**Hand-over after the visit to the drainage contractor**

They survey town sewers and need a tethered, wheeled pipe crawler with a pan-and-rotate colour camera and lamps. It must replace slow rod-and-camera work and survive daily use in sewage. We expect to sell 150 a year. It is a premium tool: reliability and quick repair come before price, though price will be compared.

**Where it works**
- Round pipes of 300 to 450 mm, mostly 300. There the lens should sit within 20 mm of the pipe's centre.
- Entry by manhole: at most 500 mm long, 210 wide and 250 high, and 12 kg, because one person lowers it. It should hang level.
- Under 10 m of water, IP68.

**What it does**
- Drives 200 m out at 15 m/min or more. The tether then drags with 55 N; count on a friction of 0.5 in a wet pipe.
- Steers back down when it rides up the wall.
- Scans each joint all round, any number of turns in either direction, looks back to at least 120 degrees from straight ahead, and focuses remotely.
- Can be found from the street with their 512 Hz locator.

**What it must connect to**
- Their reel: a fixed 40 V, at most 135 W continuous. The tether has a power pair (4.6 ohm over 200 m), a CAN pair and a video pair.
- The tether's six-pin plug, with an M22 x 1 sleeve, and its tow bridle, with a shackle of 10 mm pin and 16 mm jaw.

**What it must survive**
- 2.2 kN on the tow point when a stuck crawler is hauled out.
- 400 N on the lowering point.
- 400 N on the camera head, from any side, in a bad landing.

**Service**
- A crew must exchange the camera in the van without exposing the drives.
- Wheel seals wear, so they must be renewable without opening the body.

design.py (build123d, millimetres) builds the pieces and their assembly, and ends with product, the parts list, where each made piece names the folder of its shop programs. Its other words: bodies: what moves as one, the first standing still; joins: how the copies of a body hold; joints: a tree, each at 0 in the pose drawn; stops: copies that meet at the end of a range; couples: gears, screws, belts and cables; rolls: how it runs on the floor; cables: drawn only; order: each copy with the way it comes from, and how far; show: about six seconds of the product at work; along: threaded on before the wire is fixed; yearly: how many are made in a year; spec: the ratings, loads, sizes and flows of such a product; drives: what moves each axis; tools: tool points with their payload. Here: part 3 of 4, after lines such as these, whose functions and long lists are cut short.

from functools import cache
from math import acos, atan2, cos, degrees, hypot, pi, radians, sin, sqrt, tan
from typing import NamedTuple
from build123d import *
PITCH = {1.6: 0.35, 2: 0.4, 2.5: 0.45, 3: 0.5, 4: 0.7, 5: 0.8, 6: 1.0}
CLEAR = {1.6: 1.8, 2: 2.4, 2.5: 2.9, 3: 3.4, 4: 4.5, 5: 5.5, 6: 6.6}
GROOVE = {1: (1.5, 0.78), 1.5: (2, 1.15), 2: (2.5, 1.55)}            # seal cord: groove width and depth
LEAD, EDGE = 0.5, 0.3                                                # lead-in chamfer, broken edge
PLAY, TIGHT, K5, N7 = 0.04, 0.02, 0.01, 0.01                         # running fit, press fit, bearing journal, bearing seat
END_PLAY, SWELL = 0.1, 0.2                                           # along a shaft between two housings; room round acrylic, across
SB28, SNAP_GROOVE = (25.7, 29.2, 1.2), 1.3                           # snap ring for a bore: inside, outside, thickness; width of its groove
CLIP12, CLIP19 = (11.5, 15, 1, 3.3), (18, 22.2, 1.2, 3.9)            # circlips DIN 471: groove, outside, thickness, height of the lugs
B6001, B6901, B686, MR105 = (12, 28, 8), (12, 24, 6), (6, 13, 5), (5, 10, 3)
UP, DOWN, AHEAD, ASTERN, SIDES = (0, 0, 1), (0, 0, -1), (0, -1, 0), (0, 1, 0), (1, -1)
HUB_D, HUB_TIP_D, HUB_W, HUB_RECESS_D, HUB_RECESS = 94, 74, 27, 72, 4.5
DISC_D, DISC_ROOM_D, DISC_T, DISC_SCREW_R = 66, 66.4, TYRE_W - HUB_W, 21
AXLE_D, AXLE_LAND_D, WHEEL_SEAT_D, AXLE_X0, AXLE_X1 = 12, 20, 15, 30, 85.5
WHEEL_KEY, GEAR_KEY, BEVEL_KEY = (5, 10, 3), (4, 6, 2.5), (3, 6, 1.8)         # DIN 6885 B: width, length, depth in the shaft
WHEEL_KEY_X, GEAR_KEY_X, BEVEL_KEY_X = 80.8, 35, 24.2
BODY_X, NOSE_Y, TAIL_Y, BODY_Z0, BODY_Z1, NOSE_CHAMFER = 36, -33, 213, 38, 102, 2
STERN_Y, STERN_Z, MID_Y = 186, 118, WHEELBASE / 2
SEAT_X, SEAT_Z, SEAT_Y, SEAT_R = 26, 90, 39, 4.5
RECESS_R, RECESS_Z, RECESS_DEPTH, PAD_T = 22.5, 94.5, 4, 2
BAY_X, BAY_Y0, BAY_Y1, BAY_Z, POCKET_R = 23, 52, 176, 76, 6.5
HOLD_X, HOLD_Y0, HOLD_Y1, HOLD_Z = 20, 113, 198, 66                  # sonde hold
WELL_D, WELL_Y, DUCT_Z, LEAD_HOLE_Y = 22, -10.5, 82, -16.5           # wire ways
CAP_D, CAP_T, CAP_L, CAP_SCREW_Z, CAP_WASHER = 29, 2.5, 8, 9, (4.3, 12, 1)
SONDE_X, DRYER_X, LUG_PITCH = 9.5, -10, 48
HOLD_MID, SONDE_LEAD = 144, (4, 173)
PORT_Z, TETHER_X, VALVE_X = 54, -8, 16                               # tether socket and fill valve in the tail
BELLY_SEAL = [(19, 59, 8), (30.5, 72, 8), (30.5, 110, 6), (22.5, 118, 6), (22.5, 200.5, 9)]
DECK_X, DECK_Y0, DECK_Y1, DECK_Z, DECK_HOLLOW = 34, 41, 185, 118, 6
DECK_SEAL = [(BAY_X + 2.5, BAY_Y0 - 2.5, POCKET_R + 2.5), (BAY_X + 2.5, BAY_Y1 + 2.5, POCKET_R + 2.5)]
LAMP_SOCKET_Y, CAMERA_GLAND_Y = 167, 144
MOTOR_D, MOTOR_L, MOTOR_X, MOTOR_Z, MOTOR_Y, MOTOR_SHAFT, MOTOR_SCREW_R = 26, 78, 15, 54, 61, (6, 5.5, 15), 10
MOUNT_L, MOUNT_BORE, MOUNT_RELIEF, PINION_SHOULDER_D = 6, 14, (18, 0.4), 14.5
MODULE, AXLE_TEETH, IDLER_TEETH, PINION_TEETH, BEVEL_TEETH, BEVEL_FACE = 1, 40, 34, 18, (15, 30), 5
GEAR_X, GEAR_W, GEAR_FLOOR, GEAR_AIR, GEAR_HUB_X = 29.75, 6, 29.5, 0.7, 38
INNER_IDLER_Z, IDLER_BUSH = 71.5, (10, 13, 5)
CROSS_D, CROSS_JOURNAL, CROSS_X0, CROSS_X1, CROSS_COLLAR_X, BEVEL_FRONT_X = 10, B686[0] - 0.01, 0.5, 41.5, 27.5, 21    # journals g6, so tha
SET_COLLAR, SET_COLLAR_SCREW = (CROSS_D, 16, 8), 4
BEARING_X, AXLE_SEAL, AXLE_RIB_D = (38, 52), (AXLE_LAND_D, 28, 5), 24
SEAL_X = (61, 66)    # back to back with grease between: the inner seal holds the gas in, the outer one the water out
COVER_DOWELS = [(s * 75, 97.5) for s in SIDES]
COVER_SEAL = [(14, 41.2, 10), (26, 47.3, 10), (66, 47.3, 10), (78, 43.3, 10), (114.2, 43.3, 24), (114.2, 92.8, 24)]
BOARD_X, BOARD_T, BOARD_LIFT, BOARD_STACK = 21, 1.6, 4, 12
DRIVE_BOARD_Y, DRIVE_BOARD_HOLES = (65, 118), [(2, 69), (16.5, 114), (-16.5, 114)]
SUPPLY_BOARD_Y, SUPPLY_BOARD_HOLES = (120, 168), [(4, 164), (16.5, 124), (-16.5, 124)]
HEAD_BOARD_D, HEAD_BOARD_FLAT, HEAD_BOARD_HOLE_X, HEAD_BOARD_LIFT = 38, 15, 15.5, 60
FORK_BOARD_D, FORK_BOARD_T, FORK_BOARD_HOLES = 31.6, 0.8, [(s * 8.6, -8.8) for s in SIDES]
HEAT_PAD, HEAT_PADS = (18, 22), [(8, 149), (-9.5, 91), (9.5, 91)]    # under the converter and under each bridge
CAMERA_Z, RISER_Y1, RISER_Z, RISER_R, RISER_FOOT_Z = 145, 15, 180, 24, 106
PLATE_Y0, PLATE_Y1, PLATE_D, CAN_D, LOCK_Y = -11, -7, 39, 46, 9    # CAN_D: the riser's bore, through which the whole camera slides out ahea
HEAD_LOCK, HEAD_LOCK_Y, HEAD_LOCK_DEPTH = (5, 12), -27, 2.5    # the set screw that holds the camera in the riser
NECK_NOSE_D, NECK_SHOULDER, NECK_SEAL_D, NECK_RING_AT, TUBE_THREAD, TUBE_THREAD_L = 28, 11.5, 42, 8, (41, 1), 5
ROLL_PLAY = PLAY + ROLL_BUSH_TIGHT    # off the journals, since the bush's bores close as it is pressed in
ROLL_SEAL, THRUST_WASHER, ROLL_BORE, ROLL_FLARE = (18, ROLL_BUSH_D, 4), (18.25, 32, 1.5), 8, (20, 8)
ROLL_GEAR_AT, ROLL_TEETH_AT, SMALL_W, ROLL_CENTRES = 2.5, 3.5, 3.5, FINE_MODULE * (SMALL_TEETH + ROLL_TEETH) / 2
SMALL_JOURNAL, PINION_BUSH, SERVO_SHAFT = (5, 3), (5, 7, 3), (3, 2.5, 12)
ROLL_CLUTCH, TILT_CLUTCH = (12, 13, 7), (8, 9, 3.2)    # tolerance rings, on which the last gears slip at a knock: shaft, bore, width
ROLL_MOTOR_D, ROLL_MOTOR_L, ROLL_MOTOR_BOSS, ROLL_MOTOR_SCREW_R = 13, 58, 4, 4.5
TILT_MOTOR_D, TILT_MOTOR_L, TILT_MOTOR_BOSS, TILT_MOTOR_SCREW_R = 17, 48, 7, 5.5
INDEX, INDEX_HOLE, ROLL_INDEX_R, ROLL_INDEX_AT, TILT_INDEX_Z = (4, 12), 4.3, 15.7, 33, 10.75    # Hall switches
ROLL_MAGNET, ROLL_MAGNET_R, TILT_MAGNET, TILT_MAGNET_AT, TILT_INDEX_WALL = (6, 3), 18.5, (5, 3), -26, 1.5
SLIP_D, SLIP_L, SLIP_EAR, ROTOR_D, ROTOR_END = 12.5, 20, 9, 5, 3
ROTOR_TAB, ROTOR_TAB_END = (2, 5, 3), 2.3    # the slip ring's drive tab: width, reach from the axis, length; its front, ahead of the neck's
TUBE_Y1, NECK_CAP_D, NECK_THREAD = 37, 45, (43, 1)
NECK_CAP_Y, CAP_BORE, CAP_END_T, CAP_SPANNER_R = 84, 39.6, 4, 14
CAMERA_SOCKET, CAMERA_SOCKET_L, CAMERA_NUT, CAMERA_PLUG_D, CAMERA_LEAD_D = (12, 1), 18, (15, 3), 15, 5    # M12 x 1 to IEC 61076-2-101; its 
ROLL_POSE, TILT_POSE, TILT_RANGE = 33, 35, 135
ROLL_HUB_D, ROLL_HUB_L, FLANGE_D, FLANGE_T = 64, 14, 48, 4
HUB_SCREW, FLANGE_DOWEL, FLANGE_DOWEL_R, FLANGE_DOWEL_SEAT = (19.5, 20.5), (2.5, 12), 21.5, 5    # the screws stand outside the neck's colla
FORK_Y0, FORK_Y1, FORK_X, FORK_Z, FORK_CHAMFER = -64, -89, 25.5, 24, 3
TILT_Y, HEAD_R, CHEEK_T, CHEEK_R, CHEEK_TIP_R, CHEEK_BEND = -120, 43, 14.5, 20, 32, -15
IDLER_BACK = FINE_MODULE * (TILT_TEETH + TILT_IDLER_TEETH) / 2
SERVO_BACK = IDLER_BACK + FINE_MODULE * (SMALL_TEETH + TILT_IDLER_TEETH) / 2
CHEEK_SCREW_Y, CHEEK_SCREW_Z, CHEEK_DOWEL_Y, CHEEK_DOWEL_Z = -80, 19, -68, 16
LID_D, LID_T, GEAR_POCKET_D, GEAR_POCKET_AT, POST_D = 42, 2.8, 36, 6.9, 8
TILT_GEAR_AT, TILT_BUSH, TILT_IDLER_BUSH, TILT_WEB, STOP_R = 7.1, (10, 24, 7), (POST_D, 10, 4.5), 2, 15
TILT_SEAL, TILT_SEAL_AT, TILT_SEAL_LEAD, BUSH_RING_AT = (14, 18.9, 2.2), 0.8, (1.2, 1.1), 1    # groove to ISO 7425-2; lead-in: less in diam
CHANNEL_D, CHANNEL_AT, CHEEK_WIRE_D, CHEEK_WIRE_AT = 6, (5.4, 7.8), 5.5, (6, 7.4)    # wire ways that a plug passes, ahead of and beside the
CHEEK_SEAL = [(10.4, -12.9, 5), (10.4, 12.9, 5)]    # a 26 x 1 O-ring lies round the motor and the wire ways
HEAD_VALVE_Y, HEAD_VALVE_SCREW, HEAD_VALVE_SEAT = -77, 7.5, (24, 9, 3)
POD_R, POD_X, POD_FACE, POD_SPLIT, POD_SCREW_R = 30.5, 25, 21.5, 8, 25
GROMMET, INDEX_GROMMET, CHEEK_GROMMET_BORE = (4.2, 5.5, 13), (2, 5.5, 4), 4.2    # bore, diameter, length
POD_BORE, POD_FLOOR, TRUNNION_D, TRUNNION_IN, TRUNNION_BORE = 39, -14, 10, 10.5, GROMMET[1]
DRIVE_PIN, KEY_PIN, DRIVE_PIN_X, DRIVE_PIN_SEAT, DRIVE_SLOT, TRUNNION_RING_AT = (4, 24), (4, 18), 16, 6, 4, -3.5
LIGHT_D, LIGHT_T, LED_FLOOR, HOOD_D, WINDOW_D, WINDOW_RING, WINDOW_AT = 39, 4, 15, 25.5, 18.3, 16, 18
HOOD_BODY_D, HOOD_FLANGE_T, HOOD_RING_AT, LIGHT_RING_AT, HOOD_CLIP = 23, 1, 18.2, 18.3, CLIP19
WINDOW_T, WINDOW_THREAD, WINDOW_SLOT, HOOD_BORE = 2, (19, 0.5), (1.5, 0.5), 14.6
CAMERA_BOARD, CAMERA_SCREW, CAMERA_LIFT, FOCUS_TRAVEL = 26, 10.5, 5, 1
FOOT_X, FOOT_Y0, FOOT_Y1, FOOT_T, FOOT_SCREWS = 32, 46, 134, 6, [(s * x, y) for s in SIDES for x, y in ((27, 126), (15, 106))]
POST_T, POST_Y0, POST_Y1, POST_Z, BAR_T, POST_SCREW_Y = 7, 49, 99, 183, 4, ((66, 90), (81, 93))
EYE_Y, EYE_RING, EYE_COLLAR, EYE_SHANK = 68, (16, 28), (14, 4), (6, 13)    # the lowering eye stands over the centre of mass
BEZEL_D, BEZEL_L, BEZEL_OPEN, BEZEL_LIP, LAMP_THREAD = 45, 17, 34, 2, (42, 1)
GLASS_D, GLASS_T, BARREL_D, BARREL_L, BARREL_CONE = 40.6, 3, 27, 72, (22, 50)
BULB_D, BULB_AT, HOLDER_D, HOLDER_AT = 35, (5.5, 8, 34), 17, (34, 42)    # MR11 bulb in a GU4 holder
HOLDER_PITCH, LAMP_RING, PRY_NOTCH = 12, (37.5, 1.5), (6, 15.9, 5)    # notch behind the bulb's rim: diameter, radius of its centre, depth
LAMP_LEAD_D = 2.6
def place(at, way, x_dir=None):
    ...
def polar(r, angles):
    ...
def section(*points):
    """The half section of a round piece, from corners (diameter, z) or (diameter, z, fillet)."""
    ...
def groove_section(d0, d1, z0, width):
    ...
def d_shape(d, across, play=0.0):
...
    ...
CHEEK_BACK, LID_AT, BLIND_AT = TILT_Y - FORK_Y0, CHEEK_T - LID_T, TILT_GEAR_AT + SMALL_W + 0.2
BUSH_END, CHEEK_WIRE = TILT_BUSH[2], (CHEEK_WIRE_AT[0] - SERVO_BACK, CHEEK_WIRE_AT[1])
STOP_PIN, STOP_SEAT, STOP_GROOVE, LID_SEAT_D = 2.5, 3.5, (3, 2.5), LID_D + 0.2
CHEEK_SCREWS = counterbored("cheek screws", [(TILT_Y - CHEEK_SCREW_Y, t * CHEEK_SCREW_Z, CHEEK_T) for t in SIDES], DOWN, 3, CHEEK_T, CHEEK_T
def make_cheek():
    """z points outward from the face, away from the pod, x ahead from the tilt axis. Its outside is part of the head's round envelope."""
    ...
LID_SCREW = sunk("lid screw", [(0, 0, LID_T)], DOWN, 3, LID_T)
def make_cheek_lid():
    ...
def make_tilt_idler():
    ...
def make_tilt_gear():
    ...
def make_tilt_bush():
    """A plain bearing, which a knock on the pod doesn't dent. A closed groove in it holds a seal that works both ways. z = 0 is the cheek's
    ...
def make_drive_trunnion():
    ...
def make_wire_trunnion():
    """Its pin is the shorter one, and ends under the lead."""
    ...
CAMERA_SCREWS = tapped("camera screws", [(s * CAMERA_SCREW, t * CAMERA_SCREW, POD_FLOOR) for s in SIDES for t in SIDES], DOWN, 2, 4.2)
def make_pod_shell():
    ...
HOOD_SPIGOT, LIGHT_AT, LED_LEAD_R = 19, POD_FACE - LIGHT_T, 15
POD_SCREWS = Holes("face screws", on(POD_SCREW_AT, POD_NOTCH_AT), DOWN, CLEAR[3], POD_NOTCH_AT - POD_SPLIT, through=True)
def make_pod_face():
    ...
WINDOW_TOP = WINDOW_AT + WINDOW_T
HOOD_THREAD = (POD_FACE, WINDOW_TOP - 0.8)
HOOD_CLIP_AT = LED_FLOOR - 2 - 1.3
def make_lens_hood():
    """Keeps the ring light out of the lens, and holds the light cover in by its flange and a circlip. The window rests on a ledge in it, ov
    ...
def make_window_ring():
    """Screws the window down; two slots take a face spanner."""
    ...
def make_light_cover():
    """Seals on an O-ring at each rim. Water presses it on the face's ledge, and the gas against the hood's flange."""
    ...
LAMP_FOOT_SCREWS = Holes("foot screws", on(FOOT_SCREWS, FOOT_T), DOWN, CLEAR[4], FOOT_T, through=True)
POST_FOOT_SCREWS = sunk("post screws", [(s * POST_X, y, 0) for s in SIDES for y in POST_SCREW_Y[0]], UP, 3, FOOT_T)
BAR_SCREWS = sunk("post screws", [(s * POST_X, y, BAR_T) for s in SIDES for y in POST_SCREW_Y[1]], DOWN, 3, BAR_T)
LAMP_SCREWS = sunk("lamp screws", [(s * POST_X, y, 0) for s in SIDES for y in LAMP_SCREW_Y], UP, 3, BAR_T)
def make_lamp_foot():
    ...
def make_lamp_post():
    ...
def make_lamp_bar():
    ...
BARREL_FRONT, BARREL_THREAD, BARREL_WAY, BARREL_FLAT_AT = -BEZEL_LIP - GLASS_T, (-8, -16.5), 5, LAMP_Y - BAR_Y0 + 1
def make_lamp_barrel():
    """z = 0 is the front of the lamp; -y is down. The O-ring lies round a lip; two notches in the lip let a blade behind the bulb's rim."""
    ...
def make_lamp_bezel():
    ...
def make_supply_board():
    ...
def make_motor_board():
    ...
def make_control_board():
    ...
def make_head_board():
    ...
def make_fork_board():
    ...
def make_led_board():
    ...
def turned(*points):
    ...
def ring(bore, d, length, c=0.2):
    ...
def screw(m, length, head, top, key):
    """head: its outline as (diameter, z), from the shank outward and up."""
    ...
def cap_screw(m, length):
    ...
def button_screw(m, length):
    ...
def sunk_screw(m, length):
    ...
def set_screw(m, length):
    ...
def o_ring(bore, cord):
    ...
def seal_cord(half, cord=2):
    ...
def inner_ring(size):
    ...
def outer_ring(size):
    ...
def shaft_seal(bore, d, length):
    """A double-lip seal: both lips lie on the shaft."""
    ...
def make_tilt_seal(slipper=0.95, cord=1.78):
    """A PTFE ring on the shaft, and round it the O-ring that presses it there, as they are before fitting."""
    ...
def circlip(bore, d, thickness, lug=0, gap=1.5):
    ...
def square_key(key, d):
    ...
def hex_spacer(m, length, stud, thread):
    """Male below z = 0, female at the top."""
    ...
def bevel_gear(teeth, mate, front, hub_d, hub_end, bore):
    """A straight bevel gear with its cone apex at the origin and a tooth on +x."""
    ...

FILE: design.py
def make_bevel_pinion():
    """Its hub runs in a ball bearing right behind the teeth, which takes their force off the gearhead. The bearing is pressed up to a shoulder, which sets the mesh."""
    shoulder = MID_Y - MOTOR_Y - MOUNT_L - B6901[2]
    with BuildPart() as part:
        add(bevel_gear(*BEVEL_TEETH, 10.8, B6901[0] + K5, MID_Y - MOTOR_Y - 2, d_shape(*MOTOR_SHAFT[:2], TIGHT)))
        revolve(groove_section(B6901[0] - 1, PINION_SHOULDER_D, shoulder, -1.5), Axis.Z)
    return part.part


def make_set_collar():
    with BuildPart() as part:
        add(ring(SET_COLLAR[0] + TIGHT, *SET_COLLAR[1:]))
        drill(tapped("set screw", [(SET_COLLAR[1] / 2, 0, SET_COLLAR[2] / 2)], (-1, 0, 0), SET_COLLAR_SCREW, SET_COLLAR[1] / 2, through=True))
    return part.part


def make_bevel_wheel():
    with BuildSketch() as bore:
        Circle((CROSS_D + TIGHT) / 2)
        add(keyway(BEVEL_KEY, CROSS_D))
    back = CROSS_COLLAR_X - MOTOR_X
    with BuildPart() as part:
        add(bevel_gear(*BEVEL_TEETH[::-1], BEVEL_FRONT_X - MOTOR_X, 20, back, bore.sketch))
        revolve(section((0, back), (CROSS_D + 1.4, back), (CROSS_D - 0.2, back - 0.8), (0, back - 0.8)), Axis.Z, mode=Mode.SUBTRACT)    # clears the shaft's fillet
    return part.part


def gearmotor(d, length, boss, shaft, screws, m):
    """The case, behind its mounting face at z = 0, with two solder tags at the back."""
    with BuildPart() as part:
        split = -0.4 * length
        revolve(section((0, -length), (d - 1, -length), (d - 0.2, 0.4 - length), (d - 0.2, split), (d, split), (d, -EDGE), (d - 2 * EDGE, 0), (boss, 0),
                        (boss, 1), (shaft + 0.05, 1), (shaft + 0.05, -6), (0, -6)), Axis.Z)
        with Locations(*[(s * d / 4, 0, -length) for s in SIDES]):
            Box(0.5, d / 10, d / 10, align=(Align.CENTER, Align.CENTER, Align.MAX))
        drill(Holes("face threads", on(screws, 0), DOWN, m, 4, "bore"))
    return part.part


def motor_shaft(d, across, length, flat_from=1.5):
    with BuildPart() as part:
        revolve(section((0, -5.9), (d, -5.9), (d, flat_from), (0, flat_from)), Axis.Z)
        extrude(d_shape(d, across), length)
    return part.part


MOTOR_THREADS = polar(MOTOR_SCREW_R, range(45, 360, 90))
ROLL_MOTOR_THREADS, TILT_MOTOR_THREADS = polar(ROLL_MOTOR_SCREW_R, (0, 180)), polar(TILT_MOTOR_SCREW_R, (0, 180))


def make_slip_ring():
    """The capsule: z = 0 is the face of its flange that lies on the neck plate."""
    with BuildPart() as part:
        revolve(section((ROTOR_D + 0.05, PLATE_T - 1), (SLIP_D, PLATE_T - 1), (SLIP_D, PLATE_T - 1 - SLIP_L), (0, PLATE_T - 1 - SLIP_L), (0, -8), (ROTOR_D + 0.05, -8)), Axis.Z)
        with BuildSketch():
            SlotOverall(2 * SLIP_EAR + 5, 5)
            Circle(SLIP_D / 2 - 1, mode=Mode.SUBTRACT)
            with GridLocations(2 * SLIP_EAR, 0, 2, 1):
                Circle(CLEAR[2] / 2, mode=Mode.SUBTRACT)
        extrude(amount=-1.5)
    return part.part


def make_slip_rotor():
    """The roll shaft's slot turns it by its tab, so the leads carry no torque. The tab is free outward and along the axis, so that no run-out or knock reaches the capsule."""
    width, reach, length = ROTOR_TAB
    with BuildPart() as part:
        revolve(section((0, -7.9), (ROTOR_D, -7.9), (ROTOR_D, PLATE_T + ROTOR_END), (0, PLATE_T + ROTOR_END)), Axis.Z)
        with BuildSketch(Plane.XY.offset(PLATE_T + ROTOR_TAB_END)):
            Rectangle(reach, width, align=(Align.MIN, Align.CENTER))
        extrude(amount=-length)
    return part.part


def make_heat_pad():
    """As squeezed between a board and the floor of the bay."""
    with BuildPart() as part:
        Box(*HEAT_PAD, BOARD_LIFT, align=(Align.CENTER, Align.CENTER, Align.MIN))
    return part.part


def make_eye_bolt():
    (bore, d), (collar, height), (m, length) = EYE_RING, EYE_COLLAR, EYE_SHANK
    with BuildPart() as part:
        revolve(section((0, -length), (m - 1, -length), (m, LEAD - length), (m, 0), (collar, 0), (collar, height - 2), (collar - 4, height), (0, height)), Axis.Z)
        with Locations((0, 0, d / 2 + 0.5)):
            Torus((bore + d) / 4, (d - bore) / 4, rotation=(0, 90, 0))
    return part.part


def lock_nut(m, across, hexagon, height):
    with BuildPart() as part:
        with BuildSketch():
            RegularPolygon(across / 2, 6, major_radius=False)
        extrude(amount=hexagon)
        Cylinder(0.45 * across, height, align=(Align.CENTER, Align.CENTER, Align.MIN))
        Hole(m / 2)
    return part.part


def make_camera():
    """A board camera on four feet, with its lens guide and the focus stepper beside it."""
    top = CAMERA_LIFT + BOARD_T
    with BuildPart() as part:
        extrude(oblong(-CAMERA_BOARD / 2, CAMERA_BOARD / 2, -CAMERA_BOARD / 2, CAMERA_BOARD / 2, 2.5, CAMERA_LIFT), BOARD_T)
        extrude(oblong(-7.5, 7.5, -7.5, 7.5, 2, top), 13)
        with Locations((0, 11, top)):
            Cylinder(4, 12, align=(Align.CENTER, Align.CENTER, Align.MIN))
        with GridLocations(2 * CAMERA_SCREW, 2 * CAMERA_SCREW, 2, 2):
            Cylinder(2.2, CAMERA_LIFT, align=(Align.CENTER, Align.CENTER, Align.MIN))
            Hole(CLEAR[2] / 2)
        with Locations((0, 0, top + 13)):
            Hole(6.025, 11)
    return part.part


def make_lens():
    return turned((0, -4.4), (12, -4.4), (12, 6.6), (14, 6.6), (14, 15), (11, 15), (8, 14), (0, 14.6))


def fitting(thread, stud, across, hexagon, *above):
    """A screwed fitting: thread below z = 0, then a hexagon, then a round part as (diameter, z) pairs."""
    with BuildPart() as part:
        revolve(section((0, -stud), (thread - 1, -stud), (thread, LEAD - stud), (thread, hexagon), *above), Axis.Z)
        with BuildSketch():
            RegularPolygon(across / 2, 6, major_radius=False)
        extrude(amount=hexagon)
    return part.part


def make_tether_socket():
    """The plug's sleeve screws on its barrel."""
    with BuildPart() as part:
        add(fitting(16, 11, 24, 5, (22, 5), (22, 20), (17, 20), (17, 8), (0, 8)))
        with Locations((0, 0, 8), *on(polar(5, range(18, 360, 72)), 8)):
            Cylinder(0.75, 8, align=(Align.CENTER, Align.CENTER, Align.MIN))
        with Locations((0, -8, 8)):
            Box(2.5, 2, 11, align=(Align.CENTER, Align.CENTER, Align.MIN))    # the key
    return part.part


PLUG_AT, PLUG_REACH, GLAND_H = 9, 15.5, 11.5    # the plug reaches as far sideways as its lead's bends are wide
PLUG_OUTLET = CAMERA_GLAND_Y - 2 * PLUG_REACH


def make_camera_socket():
    """It goes through the cap from inside. z = 0 is the face of its flange, which carries its seal."""
    d, length = CAMERA_SOCKET[0], CAMERA_SOCKET_L
    with BuildPart() as part:
        revolve(section((0, -5), (9, -5), (9, -3), (18, -3), (18, 0), (d, 0), (d, length - LEAD), (d - 2 * LEAD, length), (d - 3, length), (d - 3, length - 7), (0, length - 7)), Axis.Z)
        with Locations(*on(polar(2.8, range(0, 360, 60)), length - 7)):
            Cylinder(0.4, 5, align=(Align.CENTER, Align.CENTER, Align.MIN))
    return part.part


def make_camera_nut():
    with BuildPart() as part:
        with BuildSketch():
            RegularPolygon(CAMERA_NUT[0] / 2, 6, major_radius=False)
            Circle(CAMERA_SOCKET[0] / 2, mode=Mode.SUBTRACT)
        extrude(amount=CAMERA_NUT[1])
    return part.part


def make_camera_plug():
    """An angled plug, whose sleeve screws on the socket. z = 0 is the socket's end."""
    d, thread, outlet = CAMERA_PLUG_D, CAMERA_SOCKET[0], PLUG_OUTLET - (NECK_CAP_Y - CAP_END_T + CAMERA_SOCKET_L)
    with BuildPart() as part:
        revolve(section((0, 0), (thread, 0), (thread, -PLUG_AT), (d - 1, -PLUG_AT), (d, LEAD - PLUG_AT), (d, 4), (d - 2, 5), (d - 2, outlet + 6, 3), (0, outlet + 6)), Axis.Z)
        with Locations(place((0, 0, outlet), (1, 0, 0))):
            Cone(5.5, 4, PLUG_REACH, align=(Align.CENTER, Align.CENTER, Align.MIN))
    return part.part


def make_camera_gland():
    with BuildPart() as part:
        add(fitting(12, 9, 15, 5, (12, 5), (12, 9), (8, GLAND_H), (0, GLAND_H)))
        Hole(CAMERA_LEAD_D / 2)
    return part.part


def make_gland():
    with BuildPart() as part:
        add(fitting(8, 5, 10, 3, (9, 3), (9, 8), (5, 11), (0, 11)))
        Hole(LAMP_LEAD_D / 2)
    return part.part


def grommet(bore, d, length):
    """Its flange lies on z = 0."""
    return turned((bore, -length), (d - 0.3, -length), (d + 0.05, LEAD - length), (d + 0.05, 0), (d + 2, 0), (d + 2, 0.6), (bore + 0.8, 0.6), (bore, 0.2))


def make_head_valve():
    length, width, _ = HEAD_VALVE_SEAT
    with BuildPart() as part:
        with BuildSketch():
            SlotOverall(length - 2, width - 1.5)
            with GridLocations(2 * HEAD_VALVE_SCREW, 0, 2, 1):
                Circle(CLEAR[2.5] / 2, mode=Mode.SUBTRACT)
        extrude(amount=1.2)
        revolve(section((0, 0), (7, 0), (7, 4.5), (5.5, 4.5), (5.5, 6), (7.5, 6), (7.5, 10), (6, 11), (0, 11)), Axis.Z)
    return part.part


def lugged(d, length):
    """A potted cartridge that hangs by two lugs under the roof of the hold."""
    with BuildPart() as part:
        with BuildSketch():
            SlotOverall(LUG_PITCH + 7, 7, rotation=90)
            with GridLocations(0, LUG_PITCH, 1, 2):
                Circle(CLEAR[3] / 2, mode=Mode.SUBTRACT)
        extrude(amount=-2)
        with Locations((0, 0, -d / 2 - 0.5)):
            Cylinder(d / 2, length, rotation=(90, 0, 0))
    return part.part


HOLDER_L = HOLDER_AT[1] - HOLDER_AT[0]
HOLDER_SCREWS = Holes("holder screws", [(s * HOLDER_PITCH / 2, 0, HOLDER_L) for s in SIDES], DOWN, CLEAR[2.5], HOLDER_L, through=True, bore=(4.7, 2.6))


def make_bulb_holder():
    with BuildPart() as part:
        add(ring(0, HOLDER_D, HOLDER_L, 0.1))
        drill(HOLDER_SCREWS)
    return part.part


def make_bulb():
    front, rim, base = BULB_AT
    return turned((0, -front), (BULB_D, -front), (BULB_D, -rim), (BULB_D - 3, -rim), (BULB_D - 7, -15), (21, -21.5), (13, -26), (11, -base), (0, -base))


def seated(groups, frames=(Location(),), lift=0.0):
    return [spot for frame in frames for spot in groups.seats(frame, lift)]


def at_z(frames, z):
    return [frame * Pos(0, 0, z) for frame in frames]


def copies(places, piece):
    return [spot * piece for spot in places]


if __name__ == "__main__":
    BELLY, DECK, FOOT, BAR = Pos(0, 0, BODY_Z0), Pos(0, 0, BODY_Z1), Pos(0, 0, DECK_Z), Pos(0, 0, POST_Z)
    CAN = place((0, 0, CAMERA_Z), ASTERN, (1, 0, 0))
    DISCS, LIDS = at_z(WHEELS, HUB_W), [cheek * Pos(-IDLER_BACK, 0, LID_AT) for cheek in CHEEKS]
    AXLE_BEARINGS = [axle * Pos(0, 0, x) for axle in AXLES for x in BEARING_X]
    CROSS_BEARINGS = [shaft * Pos(0, 0, x) for shaft in CROSS for x in (CROSS_X0, CROSS_X1 - B686[2])]
    PINION_BEARINGS = at_z(MOTORS, MOUNT_L)
    TILT_BEARING = TILT_PINION * Pos(0, 0, TILT_WEB + TILT_GEAR_AT - END_PLAY - MR105[2])
    SET_COLLARS = [side(s) * Pos(0, MOTOR_Z, BEVEL_FRONT_X - SET_COLLAR[2]) * Rot(0, 0, -90) for s in SIDES]
    LOWER, UPPER = BAY_Z + BOARD_LIFT, BAY_Z + BOARD_LIFT + BOARD_T + BOARD_STACK
    SLIP, HEAD_BOARD = NECK * Pos(0, 0, -PLATE_T), place((0, PLATE_Y1 + HEAD_BOARD_LIFT, CAMERA_Z), ASTERN, (-1, 0, 0))
    LAMP_SOCKET = Pos(0, LAMP_SOCKET_Y, DECK_Z)
    sunk_by = {cord: depth / 2 for cord, (_, depth) in GROOVE.items()}    # how deep a seal's middle lies in its groove
    assembly = Compound(children=[
        Location() * make_chassis(),  # Chassis-1
        place((0, NOSE_Y + RECESS_DEPTH, DUCT_Z), AHEAD) * screw(12, 6, [(12, 0)], 0, 6),  # Duct plug-1
        Pos(0, NOSE_Y + RECESS_DEPTH, 0) * make_nose_pad(),  # Nose pad-1
        *copies(NOSE_CAPS, make_nose_cap()),  # Nose cap
        *copies(at_z(NOSE_CAPS, 2.5 - CAP_L), o_ring(23.5, 1.5)),  # Nose cap ring
        *copies(seated(CAP_SCREWS), ring(*CAP_WASHER, 0.1)),  # Nose washer
        *copies(seated(CAP_SCREWS, lift=CAP_WASHER[2]), button_screw(4, 6)),  # Nose screw
        *copies(MOTORS, gearmotor(MOTOR_D, MOTOR_L, MOUNT_BORE - PLAY, MOTOR_SHAFT[0], MOTOR_THREADS, 2)),  # Drive motor
        *copies(MOTOR_SHAFTS, motor_shaft(*MOTOR_SHAFT)),  # Drive motor shaft
        *copies(MOTORS, make_motor_mount()),  # Motor mount
        *copies(seated(MOTOR_SCREWS, MOTORS), cap_screw(2, 6)),  # Gearhead screw
        *copies(seated(MOUNT_SCREWS), sunk_screw(3, 8)),  # Mount screw
        *copies(BEVEL_PINIONS, make_bevel_pinion()),  # Bevel pinion
        *copies(PINION_BEARINGS, inner_ring(B6901)),  # Pinion bearing inner
        *copies(PINION_BEARINGS, outer_ring(B6901)),  # Pinion bearing outer
        *copies(at_z(CROSS, MOTOR_X), make_bevel_wheel()),  # Bevel wheel
        *copies(CROSS, make_cross_shaft()),  # Cross shaft
        *copies(at_z(CROSS, BEVEL_KEY_X), square_key(BEVEL_KEY, CROSS_D)),  # Bevel key
        *copies(SET_COLLARS, make_set_collar()),  # Set collar
        *copies([collar * place((CROSS_D / 2 + 4, 0, SET_COLLAR[2] / 2), (1, 0, 0)) for collar in SET_COLLARS], set_screw(SET_COLLAR_SCREW, 4)),  # Collar screw
        *copies(CROSS_BEARINGS, inner_ring(B686)),  # Cross bearing inner
        *copies(CROSS_BEARINGS, outer_ring(B686)),  # Cross bearing outer
        *copies(COVERS, make_side_cover()),  # Side cover
        *copies(at_z(COVERS, sunk_by[2]), seal_cord(COVER_SEAL)),  # Side seal
        *copies(seated(SIDE_SCREWS, COVERS), sunk_screw(3, 10)),  # Side screw
        *copies([cover * Pos(u, z, -6) for cover in COVERS for u, z in COVER_DOWELS], ring(0, 4, 10, EDGE)),  # Side dowel
        *copies(at_z(IDLERS, BODY_X), make_idler_pin()),  # Idler pin
        *copies(at_z(IDLERS, GEAR_X), make_idler()),  # Idler
        *copies(at_z(IDLERS, BODY_X - END_PLAY - IDLER_BUSH[2]), ring(IDLER_BUSH[0], IDLER_BUSH[1] + TIGHT, IDLER_BUSH[2])),  # Idler bush
        *copies(AXLES, make_axle()),  # Axle
        *copies(at_z(AXLES, GEAR_X), make_axle_gear()),  # Axle gear
        *copies(at_z(AXLES, GEAR_KEY_X), square_key(GEAR_KEY, AXLE_D)),  # Gear key
        *copies(at_z(AXLES, CLIP_X - 1), circlip(*AXLE_CLIP)),  # Axle circlip
        *copies(AXLE_BEARINGS, inner_ring(B6001)),  # Axle bearing inner
        *copies(AXLE_BEARINGS, outer_ring(B6001)),  # Axle bearing outer
        *copies(at_z(AXLES, BEARING_X[1] - SB28[2]), circlip(*SB28, gap=4)),  # Axle snap ring
        *copies(at_z(AXLES, BEARING_X[0] + B6001[2]), make_bearing_spacer()),  # Bearing spacer
        *copies([axle * Pos(0, 0, x) for axle in AXLES for x in SEAL_X], shaft_seal(*AXLE_SEAL)),  # Axle seal
        *copies(at_z(AXLES, WHEEL_KEY_X), square_key(WHEEL_KEY, WHEEL_SEAT_D)),  # Wheel key
        *copies(WHEELS, make_hub()),  # Hub
        *copies(WHEELS, make_tyre()),  # Tyre
        *copies(DISCS, make_hub_disc()),  # Hub disc
        *copies(seated(DISC_SCREWS, DISCS), sunk_screw(4, 16)),  # Disc screw
        *copies(at_z(DISCS, DISC_T - WHEEL_SCREW_SEAT[1]), ring(*LOCK_WASHER, 0.1)),  # Wheel washer
        *copies(at_z(DISCS, DISC_T - WHEEL_SCREW_SEAT[1] + LOCK_WASHER[2]), button_screw(6, 12)),  # Wheel screw
        Pos(SONDE_X, HOLD_MID, HOLD_Z) * lugged(18, 40),  # Sonde coil-1
        Pos(DRYER_X, HOLD_MID, HOLD_Z) * lugged(16, 40),  # Dryer-1
        *copies([place((x, y, HOLD_Z - 2), DOWN) for x, y in LUGS], button_screw(3, 6)),  # Lug screw
        BELLY * make_belly_cover(),  # Belly cover-1
        BELLY * Pos(0, 0, -sunk_by[2]) * seal_cord(BELLY_SEAL),  # Belly seal-1
        *copies(seated(BELLY_COVER_HOLES[0], [BELLY]), sunk_screw(3, 8)),  # Belly screw
        *copies([Pos(x, y, BAY_Z) for x, y in DRIVE_BOARD_HOLES + SUPPLY_BOARD_HOLES], ring(3.2, 6, BOARD_LIFT)),  # Board sleeve
        *copies([Pos(x, y, BAY_Z) for x, y in HEAT_PADS], make_heat_pad()),  # Heat pad
        Pos(0, 0, LOWER) * make_supply_board(),  # Supply board-1
        Pos(0, 0, LOWER) * make_motor_board(),  # Motor board-1
        Pos(0, 0, UPPER) * make_control_board(),  # Control board-1
        *copies([Pos(x, y, LOWER + BOARD_T) for x, y in SUPPLY_BOARD_HOLES], button_screw(3, 10)),  # Supply board screw
        *copies([Pos(x, y, LOWER + BOARD_T) for x, y in DRIVE_BOARD_HOLES], hex_spacer(3, BOARD_STACK, 10, 6)),  # Board spacer
        *copies([Pos(x, y, UPPER + BOARD_T) for x, y in DRIVE_BOARD_HOLES], button_screw(3, 6)),  # Control board screw
        DECK * make_deck(),  # Deck-1
        DECK * Pos(0, 0, sunk_by[2]) * seal_cord(DECK_SEAL),  # Deck seal-1
        *copies(seated(DECK_HOLES[0], [DECK]), cap_screw(3, 16)),  # Deck screw
        LAMP_SOCKET * fitting(12, 9, 17, 5, (14, 5), (14, 16), (10, 16), (10, 8), (0, 8)),  # Lamp socket-1
        LAMP_SOCKET * turned((0, 8), (9.6, 8), (10.2, 8.5), (10.2, 16), (13, 16), (13, 26), (6, 31), (0, 31)),  # Lamp plug-1
        Pos(0, CAMERA_GLAND_Y, DECK_Z) * make_camera_gland(),  # Camera gland-1
        *copies(seated(BLANK_SCREWS), cap_screw(3, 6)),  # Blanking screw
        place((VALVE_X, TAIL_Y, PORT_Z), ASTERN) * fitting(8, 7, 12, 4, (10, 4), (10, 13), (8.5, 14), (0, 14)),  # Fill valve-1
        SWIVEL * make_tail_fork(),  # Tail fork-1
        *copies(seated(TAIL_FORK_SCREWS, [SWIVEL]), cap_screw(5, 20)),  # Tail screw
        SWIVEL * make_knuckle(),  # Knuckle-1
        *copies(PIVOTS, make_pivot_pin()),  # Pivot pin
        *copies(seated(PIVOT_SCREWS, PIVOTS), button_screw(3, 8)),  # Pivot screw
        place((TETHER_X, TAIL_Y, PORT_Z), ASTERN, (-1, 0, 0)) * make_tether_socket(),  # Tether socket-1
        Location() * make_riser(),  # Riser-1
        Pos(0, WELL_Y, SEAT_Z + sunk_by[1.5]) * o_ring(*WELL_RING),  # Riser ring-1
        *copies(seated(RISER_FOOT_SCREWS), cap_screw(5, 25)),  # Riser screw
        NECK * make_neck(),  # Neck-1
        NECK * Pos(0, 0, NECK_RING_AT + 1) * o_ring(*NECK_RING),  # Neck ring-1
        Pos(0, HEAD_LOCK_Y, CAMERA_Z + CAN_D / 2 - HEAD_LOCK_DEPTH + HEAD_LOCK[1]) * set_screw(*HEAD_LOCK),  # Camera lock screw-1
        NECK * make_neck_plate(),  # Neck plate-1
        *copies([NECK * Pos(x, y, NECK_DOWEL_SEAT - NECK_DOWEL[1]) for x, y in NECK_DOWEL_AT], ring(0, *NECK_DOWEL)),  # Neck dowel

        *copies(seated(NECK_SCREWS, [NECK]), cap_screw(3, 10)),  # Neck screw
        NECK * place((0, -ROLL_INDEX_R, -PLATE_T), DOWN) * grommet(*INDEX_GROMMET),  # Index grommet-1
        NECK * Pos(0, ROLL_CENTRES, ROLL_ROOM) * ring(PINION_BUSH[0], PINION_BUSH[1] + TIGHT, PINION_BUSH[2]),  # Roll pinion bush-1
        NECK * Pos(0, -ROLL_INDEX_R, ROLL_INDEX_AT - INDEX[1]) * ring(0, *INDEX),  # Index switch-1
        HEAD * place((0, FORK_Y1 + TILT_INDEX_WALL, TILT_INDEX_Z), ASTERN) * ring(0, *INDEX),  # Index switch-2
        ROLL * Pos(0, -ROLL_MAGNET_R, FLANGE_AT - ROLL_HUB_L) * ring(0, *ROLL_MAGNET, 0.1),  # Roll magnet-1
        NECK * make_roll_bush(),  # Roll bush-1
        *copies([NECK * Pos(0, 0, ROLL_SEAL_AT + k * ROLL_SEAL[2]) for k in (0, 1)], shaft_seal(ROLL_SEAL[0] - ROLL_PLAY, *ROLL_SEAL[1:])),  # Roll seal
        NECK * Pos(0, 0, NOSE_END) * ring(*THRUST_WASHER, EDGE),  # Thrust washer-1
        ROLL * make_roll_shaft(),  # Roll shaft-1
        ROLL * Pos(0, 0, ROLL_GEAR_AT) * make_roll_gear(),  # Roll gear-1
        ROLL * Pos(0, 0, ROLL_TEETH_AT) * ring(ROLL_CLUTCH[0] - TIGHT, ROLL_CLUTCH[1] + TIGHT, ROLL_CLUTCH[2], 0.1),  # Roll clutch-1
        ROLL * Pos(0, 0, ROLL_GEAR_AT - 1) * circlip(*CLIP12),  # Roll circlip-1
        ROLL * Pos(0, 0, FLANGE_AT - ROLL_HUB_L) * make_roll_hub(),  # Roll hub-1
        *copies(seated(ROLL_HUB_SCREWS, at_z([ROLL], FLANGE_AT - ROLL_HUB_L)), cap_screw(3, 16)),  # Roll hub screw
        ROLL * Pos(0, 0, FLANGE_AT + sunk_by[1.5]) * o_ring(*FLANGE_RING),  # Flange ring-1
        ROLL * Pos(*FLANGE_DOWEL_AT[0], FLANGE_AT + FLANGE_DOWEL_SEAT - FLANGE_DOWEL[1]) * ring(0, *FLANGE_DOWEL),  # Flange dowel-1
        ROLL_SERVO * gearmotor(ROLL_MOTOR_D, ROLL_MOTOR_L, ROLL_MOTOR_BOSS, SERVO_SHAFT[0], ROLL_MOTOR_THREADS, 1.6),  # Roll motor-1
        TILT_SERVO * gearmotor(TILT_MOTOR_D, TILT_MOTOR_L, TILT_MOTOR_BOSS, SERVO_SHAFT[0], TILT_MOTOR_THREADS, 2),  # Tilt motor-1
        ROLL_PINION * motor_shaft(*SERVO_SHAFT, PLATE_T + ROLL_TEETH_AT),  # Roll motor shaft-1
        TILT_PINION * motor_shaft(*SERVO_SHAFT, TILT_WEB + TILT_GEAR_AT - SMALL_JOURNAL[1]),  # Tilt motor shaft-1
        ROLL_PINION * Pos(0, 0, PLATE_T + ROLL_TEETH_AT) * make_roll_pinion(),  # Roll pinion-1
        TILT_PINION * Pos(0, 0, TILT_WEB + TILT_GEAR_AT + SMALL_W) * Rot(180, 0, 0) * make_head_pinion(),  # Head pinion-1
        *copies(seated(ROLL_MOTOR_SCREWS, [NECK]), cap_screw(1.6, 5)),  # Roll motor screw
        SLIP * make_slip_ring(),  # Slip ring-1
        SLIP * Rot(0, 0, ROLL_POSE) * make_slip_rotor(),  # Slip ring rotor-1
        *copies(seated(SLIP_SCREWS, [NECK], lift=1.5), cap_screw(2, 5)),  # Slip ring screw
        *copies(seated(HEAD_BOARD_POSTS, [NECK]), hex_spacer(2.5, HEAD_BOARD_LIFT, 3.5, 6)),  # Head board spacer
        HEAD_BOARD * make_head_board(),  # Head board-1
        *copies(seated(HEAD_BOARD_POSTS, [NECK], lift=HEAD_BOARD_LIFT + BOARD_T), cap_screw(2.5, 6)),  # Head board screw
        CAN * make_neck_tube(),  # Neck tube-1
        CAN * Pos(0, 0, CAP_RING_Y + 1) * o_ring(*TUBE_RING),  # Tube ring-1
        CAN * make_neck_cap(),  # Neck cap-1
        CAN * Pos(0, 0, NECK_CAP_Y - CAP_END_T) * make_camera_socket(),  # Camera socket-1
        CAN * Pos(0, 0, NECK_CAP_Y) * make_camera_nut(),  # Camera socket nut-1
        CAN * Pos(0, 0, NECK_CAP_Y - CAP_END_T + CAMERA_SOCKET_L) * make_camera_plug(),  # Camera plug-1
        *copies([spot for holes in LOCK_SCREWS for spot in holes.seats(lift=CAN_D / 2 - 1 + 6 - RISER_X)], cap_screw(3, 6)),  # Lock screw
        HEAD * make_fork_base(),  # Fork base-1
        HEAD * place((0, FORK_BOARD_Y, 0), ASTERN, (-1, 0, 0)) * make_fork_board(),  # Fork board-1
        *copies(seated(FORK_BOARD_SCREWS, [HEAD], FORK_BOARD_T), cap_screw(2, 5)),  # Fork board screw
        *copies(seated(TILT_MOTOR_SCREWS, [HEAD]), cap_screw(2, 5)),  # Tilt motor screw
        HEAD * Pos(0, HEAD_VALVE_Y, VALVE_FLOOR) * make_head_valve(),  # Head valve-1
        *copies(seated(HEAD_VALVE_SCREWS, [HEAD], 1.2), button_screw(2.5, 6)),  # Valve screw
        *copies(CHEEKS, make_cheek()),  # Cheek
        *copies([cheek * Pos(-SERVO_BACK, 0, -sunk_by[1]) for cheek in CHEEKS], seal_cord(CHEEK_SEAL, 1)),  # Cheek ring
        *copies([cheek * Pos(TILT_Y - CHEEK_DOWEL_Y, t * CHEEK_DOWEL_Z, -6) for cheek in CHEEKS for t in SIDES], ring(0, 3, 10, EDGE)),  # Cheek dowel
        *copies(seated(CHEEK_SCREWS, CHEEKS), cap_screw(3, 12)),  # Cheek screw
        *copies(LIDS, make_cheek_lid()),  # Cheek lid
        *copies(at_z(LIDS, sunk_by[1]), o_ring(*LID_RING)),  # Lid ring
        *copies(at_z(LIDS, -sunk_by[1]), o_ring(*POST_RING)),  # Post ring
        *copies(seated(LID_SCREW, LIDS), sunk_screw(3, 8)),  # Lid screw
        TILT_IDLER * make_tilt_idler(),  # Tilt idler-1
        TILT_IDLER * Pos(0, 0, -END_PLAY) * ring(TILT_IDLER_BUSH[0], TILT_IDLER_BUSH[1] + TIGHT, TILT_IDLER_BUSH[2]),  # Tilt idler bush-1
        TILT_BEARING * inner_ring(MR105),  # Tilt pinion bearing inner-1
        TILT_BEARING * outer_ring(MR105),  # Tilt pinion bearing outer-1
        *copies(CHEEKS, make_tilt_bush()),  # Tilt bush
        *copies(at_z(CHEEKS, BUSH_RING_AT + GROOVE[1][0] / 2), o_ring(*BUSH_RING)),  # Bush ring
        *copies(at_z(CHEEKS, TILT_SEAL_AT + TILT_SEAL[2] / 2), make_tilt_seal()),  # Tilt seal
        TRUNNION * make_drive_trunnion(),  # Drive trunnion-1
        TRUNNION * Pos(0, 0, TILT_GEAR_AT) * make_tilt_gear(),  # Tilt gear-1
        TRUNNION * Pos(0, 0, TILT_GEAR_AT) * ring(TILT_CLUTCH[0] - TIGHT, TILT_CLUTCH[1] + TIGHT, TILT_CLUTCH[2], 0.1),  # Tilt clutch-1
        WIRE_TRUNNION * make_wire_trunnion(),  # Wire trunnion-1
        CHEEKS[1] * Pos(0, 0, TILT_GEAR_AT) * grommet(*GROMMET),  # Trunnion grommet-1
        CHEEKS[1] * Pos(*CHEEK_WIRE) * ring(CHEEK_GROMMET_BORE, CHEEK_WIRE_D + 0.05, GEAR_POCKET_AT, 0.1),  # Cheek grommet-1
        *copies(at_z(CHEEKS, TRUNNION_RING_AT + GROOVE[1][0] / 2), o_ring(*TRUNNION_RING)),  # Trunnion ring
        POD * make_pod_shell(),  # Pod shell-1
        POD * place((STOP_SEAT - POD_X, 0, -STOP_R), (-1, 0, 0)) * ring(0, STOP_PIN, 6),  # Stop pin-1
        POD * Pos(-DRIVE_PIN_X, 0, POD_FLOOR - DRIVE_PIN_SEAT) * ring(0, *DRIVE_PIN, EDGE),  # Drive pin-1
        POD * Pos(DRIVE_PIN_X, 0, POD_FLOOR - DRIVE_PIN_SEAT) * ring(0, *KEY_PIN, EDGE),  # Key pin-1
        POD * Pos(0, 0, POD_FLOOR) * ring(0, 12, 3),  # Pod dryer-1
        POD * Pos(0, TILT_INDEX_Z, TILT_MAGNET_AT) * ring(0, *TILT_MAGNET, 0.1),  # Tilt magnet-1
        POD * Pos(0, 0, POD_FLOOR) * make_camera(),  # Camera-1
        POD * make_lens(),  # Lens-1
        *copies(seated(CAMERA_SCREWS, [POD], CAMERA_LIFT + BOARD_T), cap_screw(2, 10)),  # Camera screw
        POD * make_pod_face(),  # Pod face-1
        POD * Pos(0, 0, POD_SPLIT - sunk_by[1]) * o_ring(*POD_RING),  # Pod ring-1
        *copies(seated(POD_SCREWS, [POD]), cap_screw(3, 8)),  # Pod screw
        POD * Pos(0, 0, LED_FLOOR) * make_led_board(),  # LED board-1
        POD * make_lens_hood(),  # Lens hood-1
        POD * Pos(0, 0, WINDOW_AT - sunk_by[1]) * o_ring(*WINDOW_SEAL),  # Window seal-1
        POD * Pos(0, 0, WINDOW_AT) * ring(0, WINDOW_D, WINDOW_T, 0.1),  # Lens window-1
        POD * make_window_ring(),  # Window ring-1
        POD * Pos(0, 0, LIGHT_AT) * make_light_cover(),  # Light cover-1
        POD * Pos(0, 0, LIGHT_RING_AT + GROOVE[1.5][0] / 2) * o_ring(*LIGHT_RING),  # Light ring-1
        POD * Pos(0, 0, HOOD_RING_AT + GROOVE[1][0] / 2) * o_ring(*HOOD_RING),  # Hood ring-1
        POD * Pos(0, 0, HOOD_CLIP_AT + END_PLAY) * circlip(*HOOD_CLIP),  # Hood circlip-1
        FOOT * make_lamp_foot(),  # Lamp foot-1
        *copies(seated(LAMP_FOOT_SCREWS, [FOOT]), ring(4.3, 9, 0.8, 0.1)),  # Foot washer
        *copies(seated(LAMP_FOOT_SCREWS, [FOOT], 0.8), cap_screw(4, 12)),  # Foot screw
        *copies([Pos(s * POST_X, 0, DECK_Z + FOOT_T) for s in SIDES], make_lamp_post()),  # Lamp post
        *copies(seated(POST_FOOT_SCREWS, [FOOT]), sunk_screw(3, 12)),  # Post screw
        BAR * make_lamp_bar(),  # Lamp bar-1
        BAR * Pos(0, EYE_Y, BAR_T) * make_eye_bolt(),  # Lowering eye-1
        BAR * place((0, EYE_Y, 0), DOWN) * lock_nut(EYE_SHANK[0], 10, 5.2, 7),  # Eye nut-1
        *copies(seated(BAR_SCREWS, [BAR]), sunk_screw(3, 10)),  # Bar screw
        *copies(seated(LAMP_SCREWS, [BAR]), sunk_screw(3, 8)),  # Lamp screw
        *copies(LAMPS, make_lamp_barrel()),  # Lamp barrel
        *copies(at_z(LAMPS, -HOLDER_AT[1]), make_bulb_holder()),  # Bulb holder
        *copies(seated(HOLDER_SCREWS, at_z(LAMPS, -HOLDER_AT[1])), cap_screw(2.5, 10)),  # Holder screw
        *copies(LAMPS, make_bulb()),  # Bulb
        *copies(at_z(LAMPS, BARREL_FRONT - sunk_by[1.5]), o_ring(*LAMP_RING)),  # Lamp ring
        *copies(at_z(LAMPS, BARREL_FRONT), ring(0, GLASS_D, GLASS_T, EDGE)),  # Lamp glass
        *copies(LAMPS, make_lamp_bezel()),  # Lamp bezel
        *copies([lamp * place((0, 0, -BARREL_L), DOWN) for lamp in LAMPS], make_gland()),  # Lamp gland
    ])


# ================================================================ product
def n(piece, *numbers):
    return [f"{piece}-{k}" for k in numbers or (1,)]


def run(piece, count, group=1):
    """The copies of a piece that belong to the group-th of several like units."""
    return n(piece, *range(count * (group - 1) + 1, count * group + 1))


def spot(frame, point=(0, 0, 0)):
    return [round(v, 3) for v in (frame * Pos(*point)).position]


def way(frame, direction=UP):
    return [round(v, 5) for v in (frame * Pos(*direction)).position - frame.position]


def made(name, material, finish):
    return {name: {"folder": name.lower().replace(" ", "_"), "material": material, "finish": finish}}


def bought(name, what, finish=None, grams=None, **more):
    return {name: {"bought": what, **({"finish": finish} if finish else {}), **({"grams": grams} if grams else {}), **more}}


def thread(male, d, pitch, z0, z1, at=(0, 0)):
    return {"male": male, "d": d, "pitch": pitch, "from": [*at, z0], "to": [*at, z1]}


def planned(piece, *threads):
    return {name: {**words, "threads": list(threads)} for name, words in piece.items()}


def put(names, direction=None, travel=40, **more):
    return {"put": names, **({"from": list(direction), "travel": travel} if direction else {}), **more}


def group(name, *steps):
    return {"group": name, "steps": list(steps)}


def hinge(name, carrier, frame, direction=None, **more):
    return {"name": name, "type": "hinge", "on": carrier, "moves": name, "at": spot(frame), "axis": direction or way(frame), **more}


def mesh(follower, driver, ratio, *between):
    return {"follows": follower, "drive": driver, "ratio": ratio, "between": list(between)}


def cable(d, finish, *legs):
    """Each leg: a body, its frame, and (point, direction) pairs in that frame."""
    return {"d": d, "finish": finish, "through": [[body, spot(frame, p), way(frame, v)] for body, frame, *points in legs for p, v in points]}


ALU, STAINLESS, FREE_CUT, SHAFT_STEEL, GEAR_STEEL = "aluminium 6061-T6", "stainless steel 316", "stainless steel 303", "stainless steel 420", "case-hardening steel 16MnCr5"
BRIGHT, STEEL, BLACK, RUBBER = "aluminium", "stainless steel", "#2b2c2e anodised aluminium", "black rubber"
DRIVE_MOTOR = "DC motor 26 mm, 36 V 30 W 8000 rpm, with planetary gearhead 35:1"
ROLL_MOTOR = "DC motor 13 mm, 12 V 2 W 11000 rpm, with planetary gearhead 275:1 and encoder"
TILT_MOTOR = "DC motor 17 mm, 12 V 2 W 10000 rpm, with planetary gearhead 246:1 and encoder"
SLIP_RING = "capsule slip ring 12.5 mm, 12 ways 2 A, gold contacts, with flying leads and a drive tab on its rotor"
CAMERA = "colour board camera 12 V 1.5 W, 4 mm lens with stepper focus, its driver and a socket for its lead"
FLANKS = ("left", "right")
WHEEL_NAMES = [f"{flank} {end} wheel" for flank in FLANKS for end in ("front", "rear")]
IDLER_NAMES = [f"{flank} idler {k}" for flank in FLANKS for k in (1, 2, 3, 4)]
GEARHEAD = 35
DRIVE_RATIO = GEARHEAD * BEVEL_TEETH[1] / BEVEL_TEETH[0] * AXLE_TEETH / PINION_TEETH    # 156:1, which gives 51 rpm and 22 m/min
WORLD, LEFT, RIGHT = Location(), (1, 0, 0), (-1, 0, 0)

pieces = {
    **made("Chassis", "titanium grade 2", STEEL), **made("Nose pad", "rubber NBR", "#3a3b3a rubber"), **made("Nose cap", STAINLESS, STEEL),
    **made("Side cover", ALU, BRIGHT), **made("Belly cover", ALU, BRIGHT), **made("Deck", ALU, BLACK),
    **made("Motor mount", ALU, BRIGHT), **made("Cross shaft", GEAR_STEEL, "steel"), **made("Idler", GEAR_STEEL, "steel"),
    **made("Axle gear", GEAR_STEEL, "steel"), **made("Axle", SHAFT_STEEL, STEEL), **made("Bearing spacer", FREE_CUT, STEEL),
    **made("Idler pin", GEAR_STEEL, "steel"), **made("Hub", ALU, BRIGHT), **made("Tyre", "rubber NBR", RUBBER), **made("Hub disc", ALU, BRIGHT),
    **made("Tail fork", ALU, BRIGHT), **made("Knuckle", ALU, BRIGHT), **made("Pivot pin", "phosphor bronze", "bronze"),
    **made("Riser", ALU, BRIGHT), **planned(made("Neck", STAINLESS, STEEL), thread(True, *TUBE_THREAD, 0.7, TUBE_THREAD_L)), **made("Neck plate", ALU, BRIGHT),
    **planned(made("Neck tube", STAINLESS, STEEL), thread(False, *NECK_THREAD, NECK_THREAD_Y[1], NECK_THREAD_Y[0] - 1), thread(False, *TUBE_THREAD, *TUBE_THREAD_Y)),
    **planned(made("Neck cap", ALU, BLACK), thread(True, *NECK_THREAD, NECK_THREAD_Y[0] + 0.7, NECK_THREAD_Y[1] - 1.4)),
    **made("Roll shaft", SHAFT_STEEL, STEEL), **made("Roll bush", "phosphor bronze", "bronze"), **made("Roll gear", GEAR_STEEL, "steel"),
    **made("Roll pinion", GEAR_STEEL, "steel"), **made("Head pinion", GEAR_STEEL, "steel"),
    **made("Roll hub", ALU, "#46484a anodised aluminium"), **made("Fork base", ALU, BRIGHT), **made("Cheek", ALU, BRIGHT), **made("Cheek lid", STAINLESS, STEEL),
    **made("Tilt bush", "phosphor bronze", "bronze"), **made("Tilt idler", GEAR_STEEL, "steel"), **made("Tilt gear", GEAR_STEEL, "steel"),
    **made("Drive trunnion", SHAFT_STEEL, STEEL), **made("Wire trunnion", SHAFT_STEEL, STEEL),
    **made("Pod shell", ALU, BRIGHT), **made("Pod face", STAINLESS, STEEL), **made("Light cover", "acrylic", "clear"),
    **planned(made("Lens hood", ALU, BLACK), thread(False, *WINDOW_THREAD, *HOOD_THREAD)),
    **planned(made("Window ring", STAINLESS, STEEL), thread(True, *WINDOW_THREAD, WINDOW_TOP, POD_FACE)),
    **made("Lamp foot", ALU, BRIGHT), **made("Lamp post", ALU, BRIGHT), **made("Lamp bar", ALU, BRIGHT),
    **planned(made("Lamp barrel", ALU, "#a31d3c anodised aluminium"), thread(True, *LAMP_THREAD, *BARREL_THREAD)),
    **planned(made("Lamp bezel", STAINLESS, STEEL), thread(False, *LAMP_THREAD, -BEZEL_L, BARREL_THREAD[0] + 1.5)),
    **made("Supply board", "FR4", "green plastic"), **made("Motor board", "FR4", "green plastic"), **made("Control board", "FR4", "green plastic"),
    **made("Head board", "FR4", "green plastic"), **made("Fork board", "FR4", "green plastic"), **made("LED board", "FR4", "white plastic"),

    **bought("Drive motor", DRIVE_MOTOR, STEEL, 245, threads=[thread(False, 2, PITCH[2], 0, -4, at) for at in MOTOR_THREADS]),
    **bought("Drive motor shaft", DRIVE_MOTOR, "steel", 4),
    **bought("Roll motor", ROLL_MOTOR, STEEL, 40, threads=[thread(False, 1.6, PITCH[1.6], 0, -4, at) for at in ROLL_MOTOR_THREADS]),
    **bought("Tilt motor", TILT_MOTOR, STEEL, 52, threads=[thread(False, 2, PITCH[2], 0, -4, at) for at in TILT_MOTOR_THREADS]),
    **bought("Roll motor shaft", ROLL_MOTOR, "steel", 1), **bought("Tilt motor shaft", TILT_MOTOR, "steel", 1),
    **bought("Roll clutch", "tolerance ring 12 x 13 x 7, slips at 0.65 N m", STEEL, 0.5), **bought("Tilt clutch", "tolerance ring 8 x 9 x 3.2, slips at 0.6 N m", STEEL, 0.2),
    **bought("Index switch", "Hall switch 4 x 12, 3.3 V, with its lead", "black plastic", 0.5),
    **bought("Roll magnet", "MAGNET 6x3", STEEL), **bought("Tilt magnet", "MAGNET 5x3", STEEL),
    **bought("Thrust washer", "plain thrust washer 18 x 32 x 1.5, self-lubricating polymer", "#5c5f58 plastic", material="acetal (POM)"),
    **bought("Slip ring", SLIP_RING, "black plastic", 7), **bought("Slip ring rotor", SLIP_RING, "black plastic", 2),
    **bought("Camera", CAMERA, "black plastic", 16), **bought("Lens", CAMERA, "#1d1f22 plastic", 5),
    **bought("Bevel pinion", "stock bevel gear, module 1, 15 teeth, hardened steel, 6 mm D bore, hub ground to 12 k5 up to a shoulder at the mounting distance", "steel", 12),
    **bought("Bevel wheel", "stock bevel gear, module 1, 30 teeth, hardened steel, 10 mm bore with keyway", "steel", 20),

    **bought("Set collar", "set collar 10 x 16 x 8", "steel", 7,
             threads=[{**thread(False, SET_COLLAR_SCREW, PITCH[SET_COLLAR_SCREW], 0, 0), "from": [SET_COLLAR[1] / 2, 0, SET_COLLAR[2] / 2], "to": [CROSS_D / 2, 0, SET_COLLAR[2] / 2]}]),
    **{k: v for name, what in (("Axle", "BEARING 6001"), ("Cross", "BEARING 686"), ("Pinion", "BEARING 6901"), ("Tilt pinion", "ball bearing MR105, 5 x 10 x 3"))
       for part in ("inner", "outer") for k, v in bought(f"{name} bearing {part}", what, "steel").items()},
    **{k: v for name, size in (("Idler", IDLER_BUSH), ("Tilt idler", TILT_IDLER_BUSH), ("Roll pinion", PINION_BUSH))
       for k, v in bought(f"{name} bush", "sintered bronze bush {} x {} x {}".format(*size), "bronze", material="sintered bronze").items()},
    **{k: v for name, size in (("Axle", AXLE_SEAL), ("Roll", ROLL_SEAL))
       for k, v in bought(f"{name} seal", "double-lip pressure shaft seal {} x {} x {}, NBR, 3 bar".format(*size), RUBBER, material="rubber NBR").items()},
    **bought("Tilt seal", "double-acting rotary seal {} x {} x {}, PTFE with an NBR energiser".format(*TILT_SEAL), RUBBER, material="rubber NBR"),
    **bought("Heat pad", "self-adhesive thermal gap pad 18 x 22 x 4.5, 3 W/mK", "#9fb4c7 rubber", 5),
    **bought("Lowering eye", "eye bolt M6 x 13, rated 700 N", STEEL, material=STAINLESS, threads=[thread(True, EYE_SHANK[0], PITCH[EYE_SHANK[0]], 0, -EYE_SHANK[1])]),
    **{k: v for name in ("Side", "Belly", "Deck") for k, v in bought(f"{name} seal", "O-ring cord 2 mm, NBR, spliced endless", RUBBER, material="rubber NBR").items()},
    **{k: v for name, (bore, cord) in {"Nose cap ring": (23.5, 1.5), "Light ring": LIGHT_RING, "Hood ring": HOOD_RING, "Riser ring": WELL_RING, "Neck ring": NECK_RING,
                                       "Flange ring": FLANGE_RING, "Tube ring": TUBE_RING, "Bush ring": BUSH_RING, "Lid ring": LID_RING, "Pod ring": POD_RING,
                                       "Post ring": POST_RING, "Trunnion ring": TRUNNION_RING, "Window seal": WINDOW_SEAL}.items()
       for k, v in bought(name, f"ORING {bore}x{cord}", RUBBER, material="rubber NBR").items()},
    **bought("Lamp ring", "ORING {}x{}".format(*LAMP_RING), RUBBER, material="rubber FKM"),
    **bought("Cheek ring", "O-ring 26 x 1, NBR, laid in a shaped groove", RUBBER, material="rubber NBR"),
    **{k: v for name, what in {
        "Nose screw": "ISO7380 M4x6", "Gearhead screw": "ISO4762 M2x6", "Mount screw": "ISO10642 M3x8", "Side screw": "ISO10642 M3x10", "Disc screw": "ISO10642 M4x16",
        "Lug screw": "ISO7380 M3x6", "Belly screw": "ISO10642 M3x8", "Supply board screw": "ISO7380 M3x10", "Control board screw": "ISO7380 M3x6",
        "Deck screw": "ISO4762 M3x16", "Tail screw": "ISO4762 M5x20", "Riser screw": "ISO4762 M5x25", "Neck screw": "ISO4762 M3x10", "Roll hub screw": "ISO4762 M3x16",
        "Roll motor screw": "ISO4762 M1.6x5", "Slip ring screw": "ISO4762 M2x5", "Head board screw": "ISO4762 M2.5x6", "Lock screw": "ISO4762 M3x6",
        "Collar screw": "ISO4026 M4x4", "Camera lock screw": "ISO4026 M5x12", "Eye nut": "ISO7040 M6", "Neck dowel": "ISO2338 2.5x8",
        "Valve screw": "ISO7380 M2.5x6", "Cheek screw": "ISO4762 M3x12", "Lid screw": "ISO10642 M3x8", "Camera screw": "ISO4762 M2x10",
        "Pod screw": "ISO4762 M3x8", "Foot screw": "ISO4762 M4x12", "Post screw": "ISO10642 M3x12", "Bar screw": "ISO10642 M3x10", "Lamp screw": "ISO10642 M3x8",
        "Pivot screw": "ISO7380 M3x8", "Tilt motor screw": "ISO4762 M2x5", "Holder screw": "ISO4762 M2.5x10", "Drive pin": "ISO2338 4x24",
        "Key pin": "ISO2338 4x18", "Flange dowel": "ISO2338 2.5x12", "Fork board screw": "ISO4762 M2x5", "Blanking screw": "ISO4762 M3x6",
        "Wheel screw": "ISO7380 M6x12", "Foot washer": "ISO7089 M4", "Side dowel": "ISO2338 4x10", "Cheek dowel": "ISO2338 3x10", "Stop pin": "ISO2338 2.5x6"}.items()
       for k, v in bought(name, what, STEEL, material=STAINLESS).items()},
    **bought("Wheel washer", "serrated lock washer 6.4 x 10 x 0.7", STEEL, material=STAINLESS),
    **bought("Nose washer", "large washer ISO 7093 M4", STEEL, material=STAINLESS),
    **bought("Bevel key", "parallel key DIN 6885 B 3 x 3 x 6", "steel"), **bought("Gear key", "parallel key DIN 6885 B 4 x 4 x 6", "steel"),
    **bought("Wheel key", "parallel key DIN 6885 B 5 x 5 x 10", STEEL, material=STAINLESS),
    **bought("Hood circlip", "circlip DIN 471 19 x 1.2", "blackened steel", flexible=True),
    **bought("Axle circlip", "circlip DIN 471 12 x 1", "blackened steel", flexible=True),
    **bought("Roll circlip", "circlip DIN 471 12 x 1", "blackened steel", flexible=True),
    **bought("Axle snap ring", "snap ring SB 28 x 1.2 for bores, a circlip without lugs", "blackened steel", flexible=True),
    **bought("Duct plug", "hexagon socket plug M12 x 1, coated with thread sealant", STEEL, material=STAINLESS, threads=[thread(True, 12, 1, 0, -6)]),
    **bought("Trunnion grommet", "slit nylon cable bush 5.5 x 4.2 x 13, with flange", "white plastic", material="PA6"),
    **bought("Cheek grommet", "slit nylon cable bush 5.5 x 4.2 x 7", "white plastic", material="PA6"),
    **bought("Index grommet", "slit rubber grommet for a 5.5 mm hole", RUBBER, material="rubber NBR"),
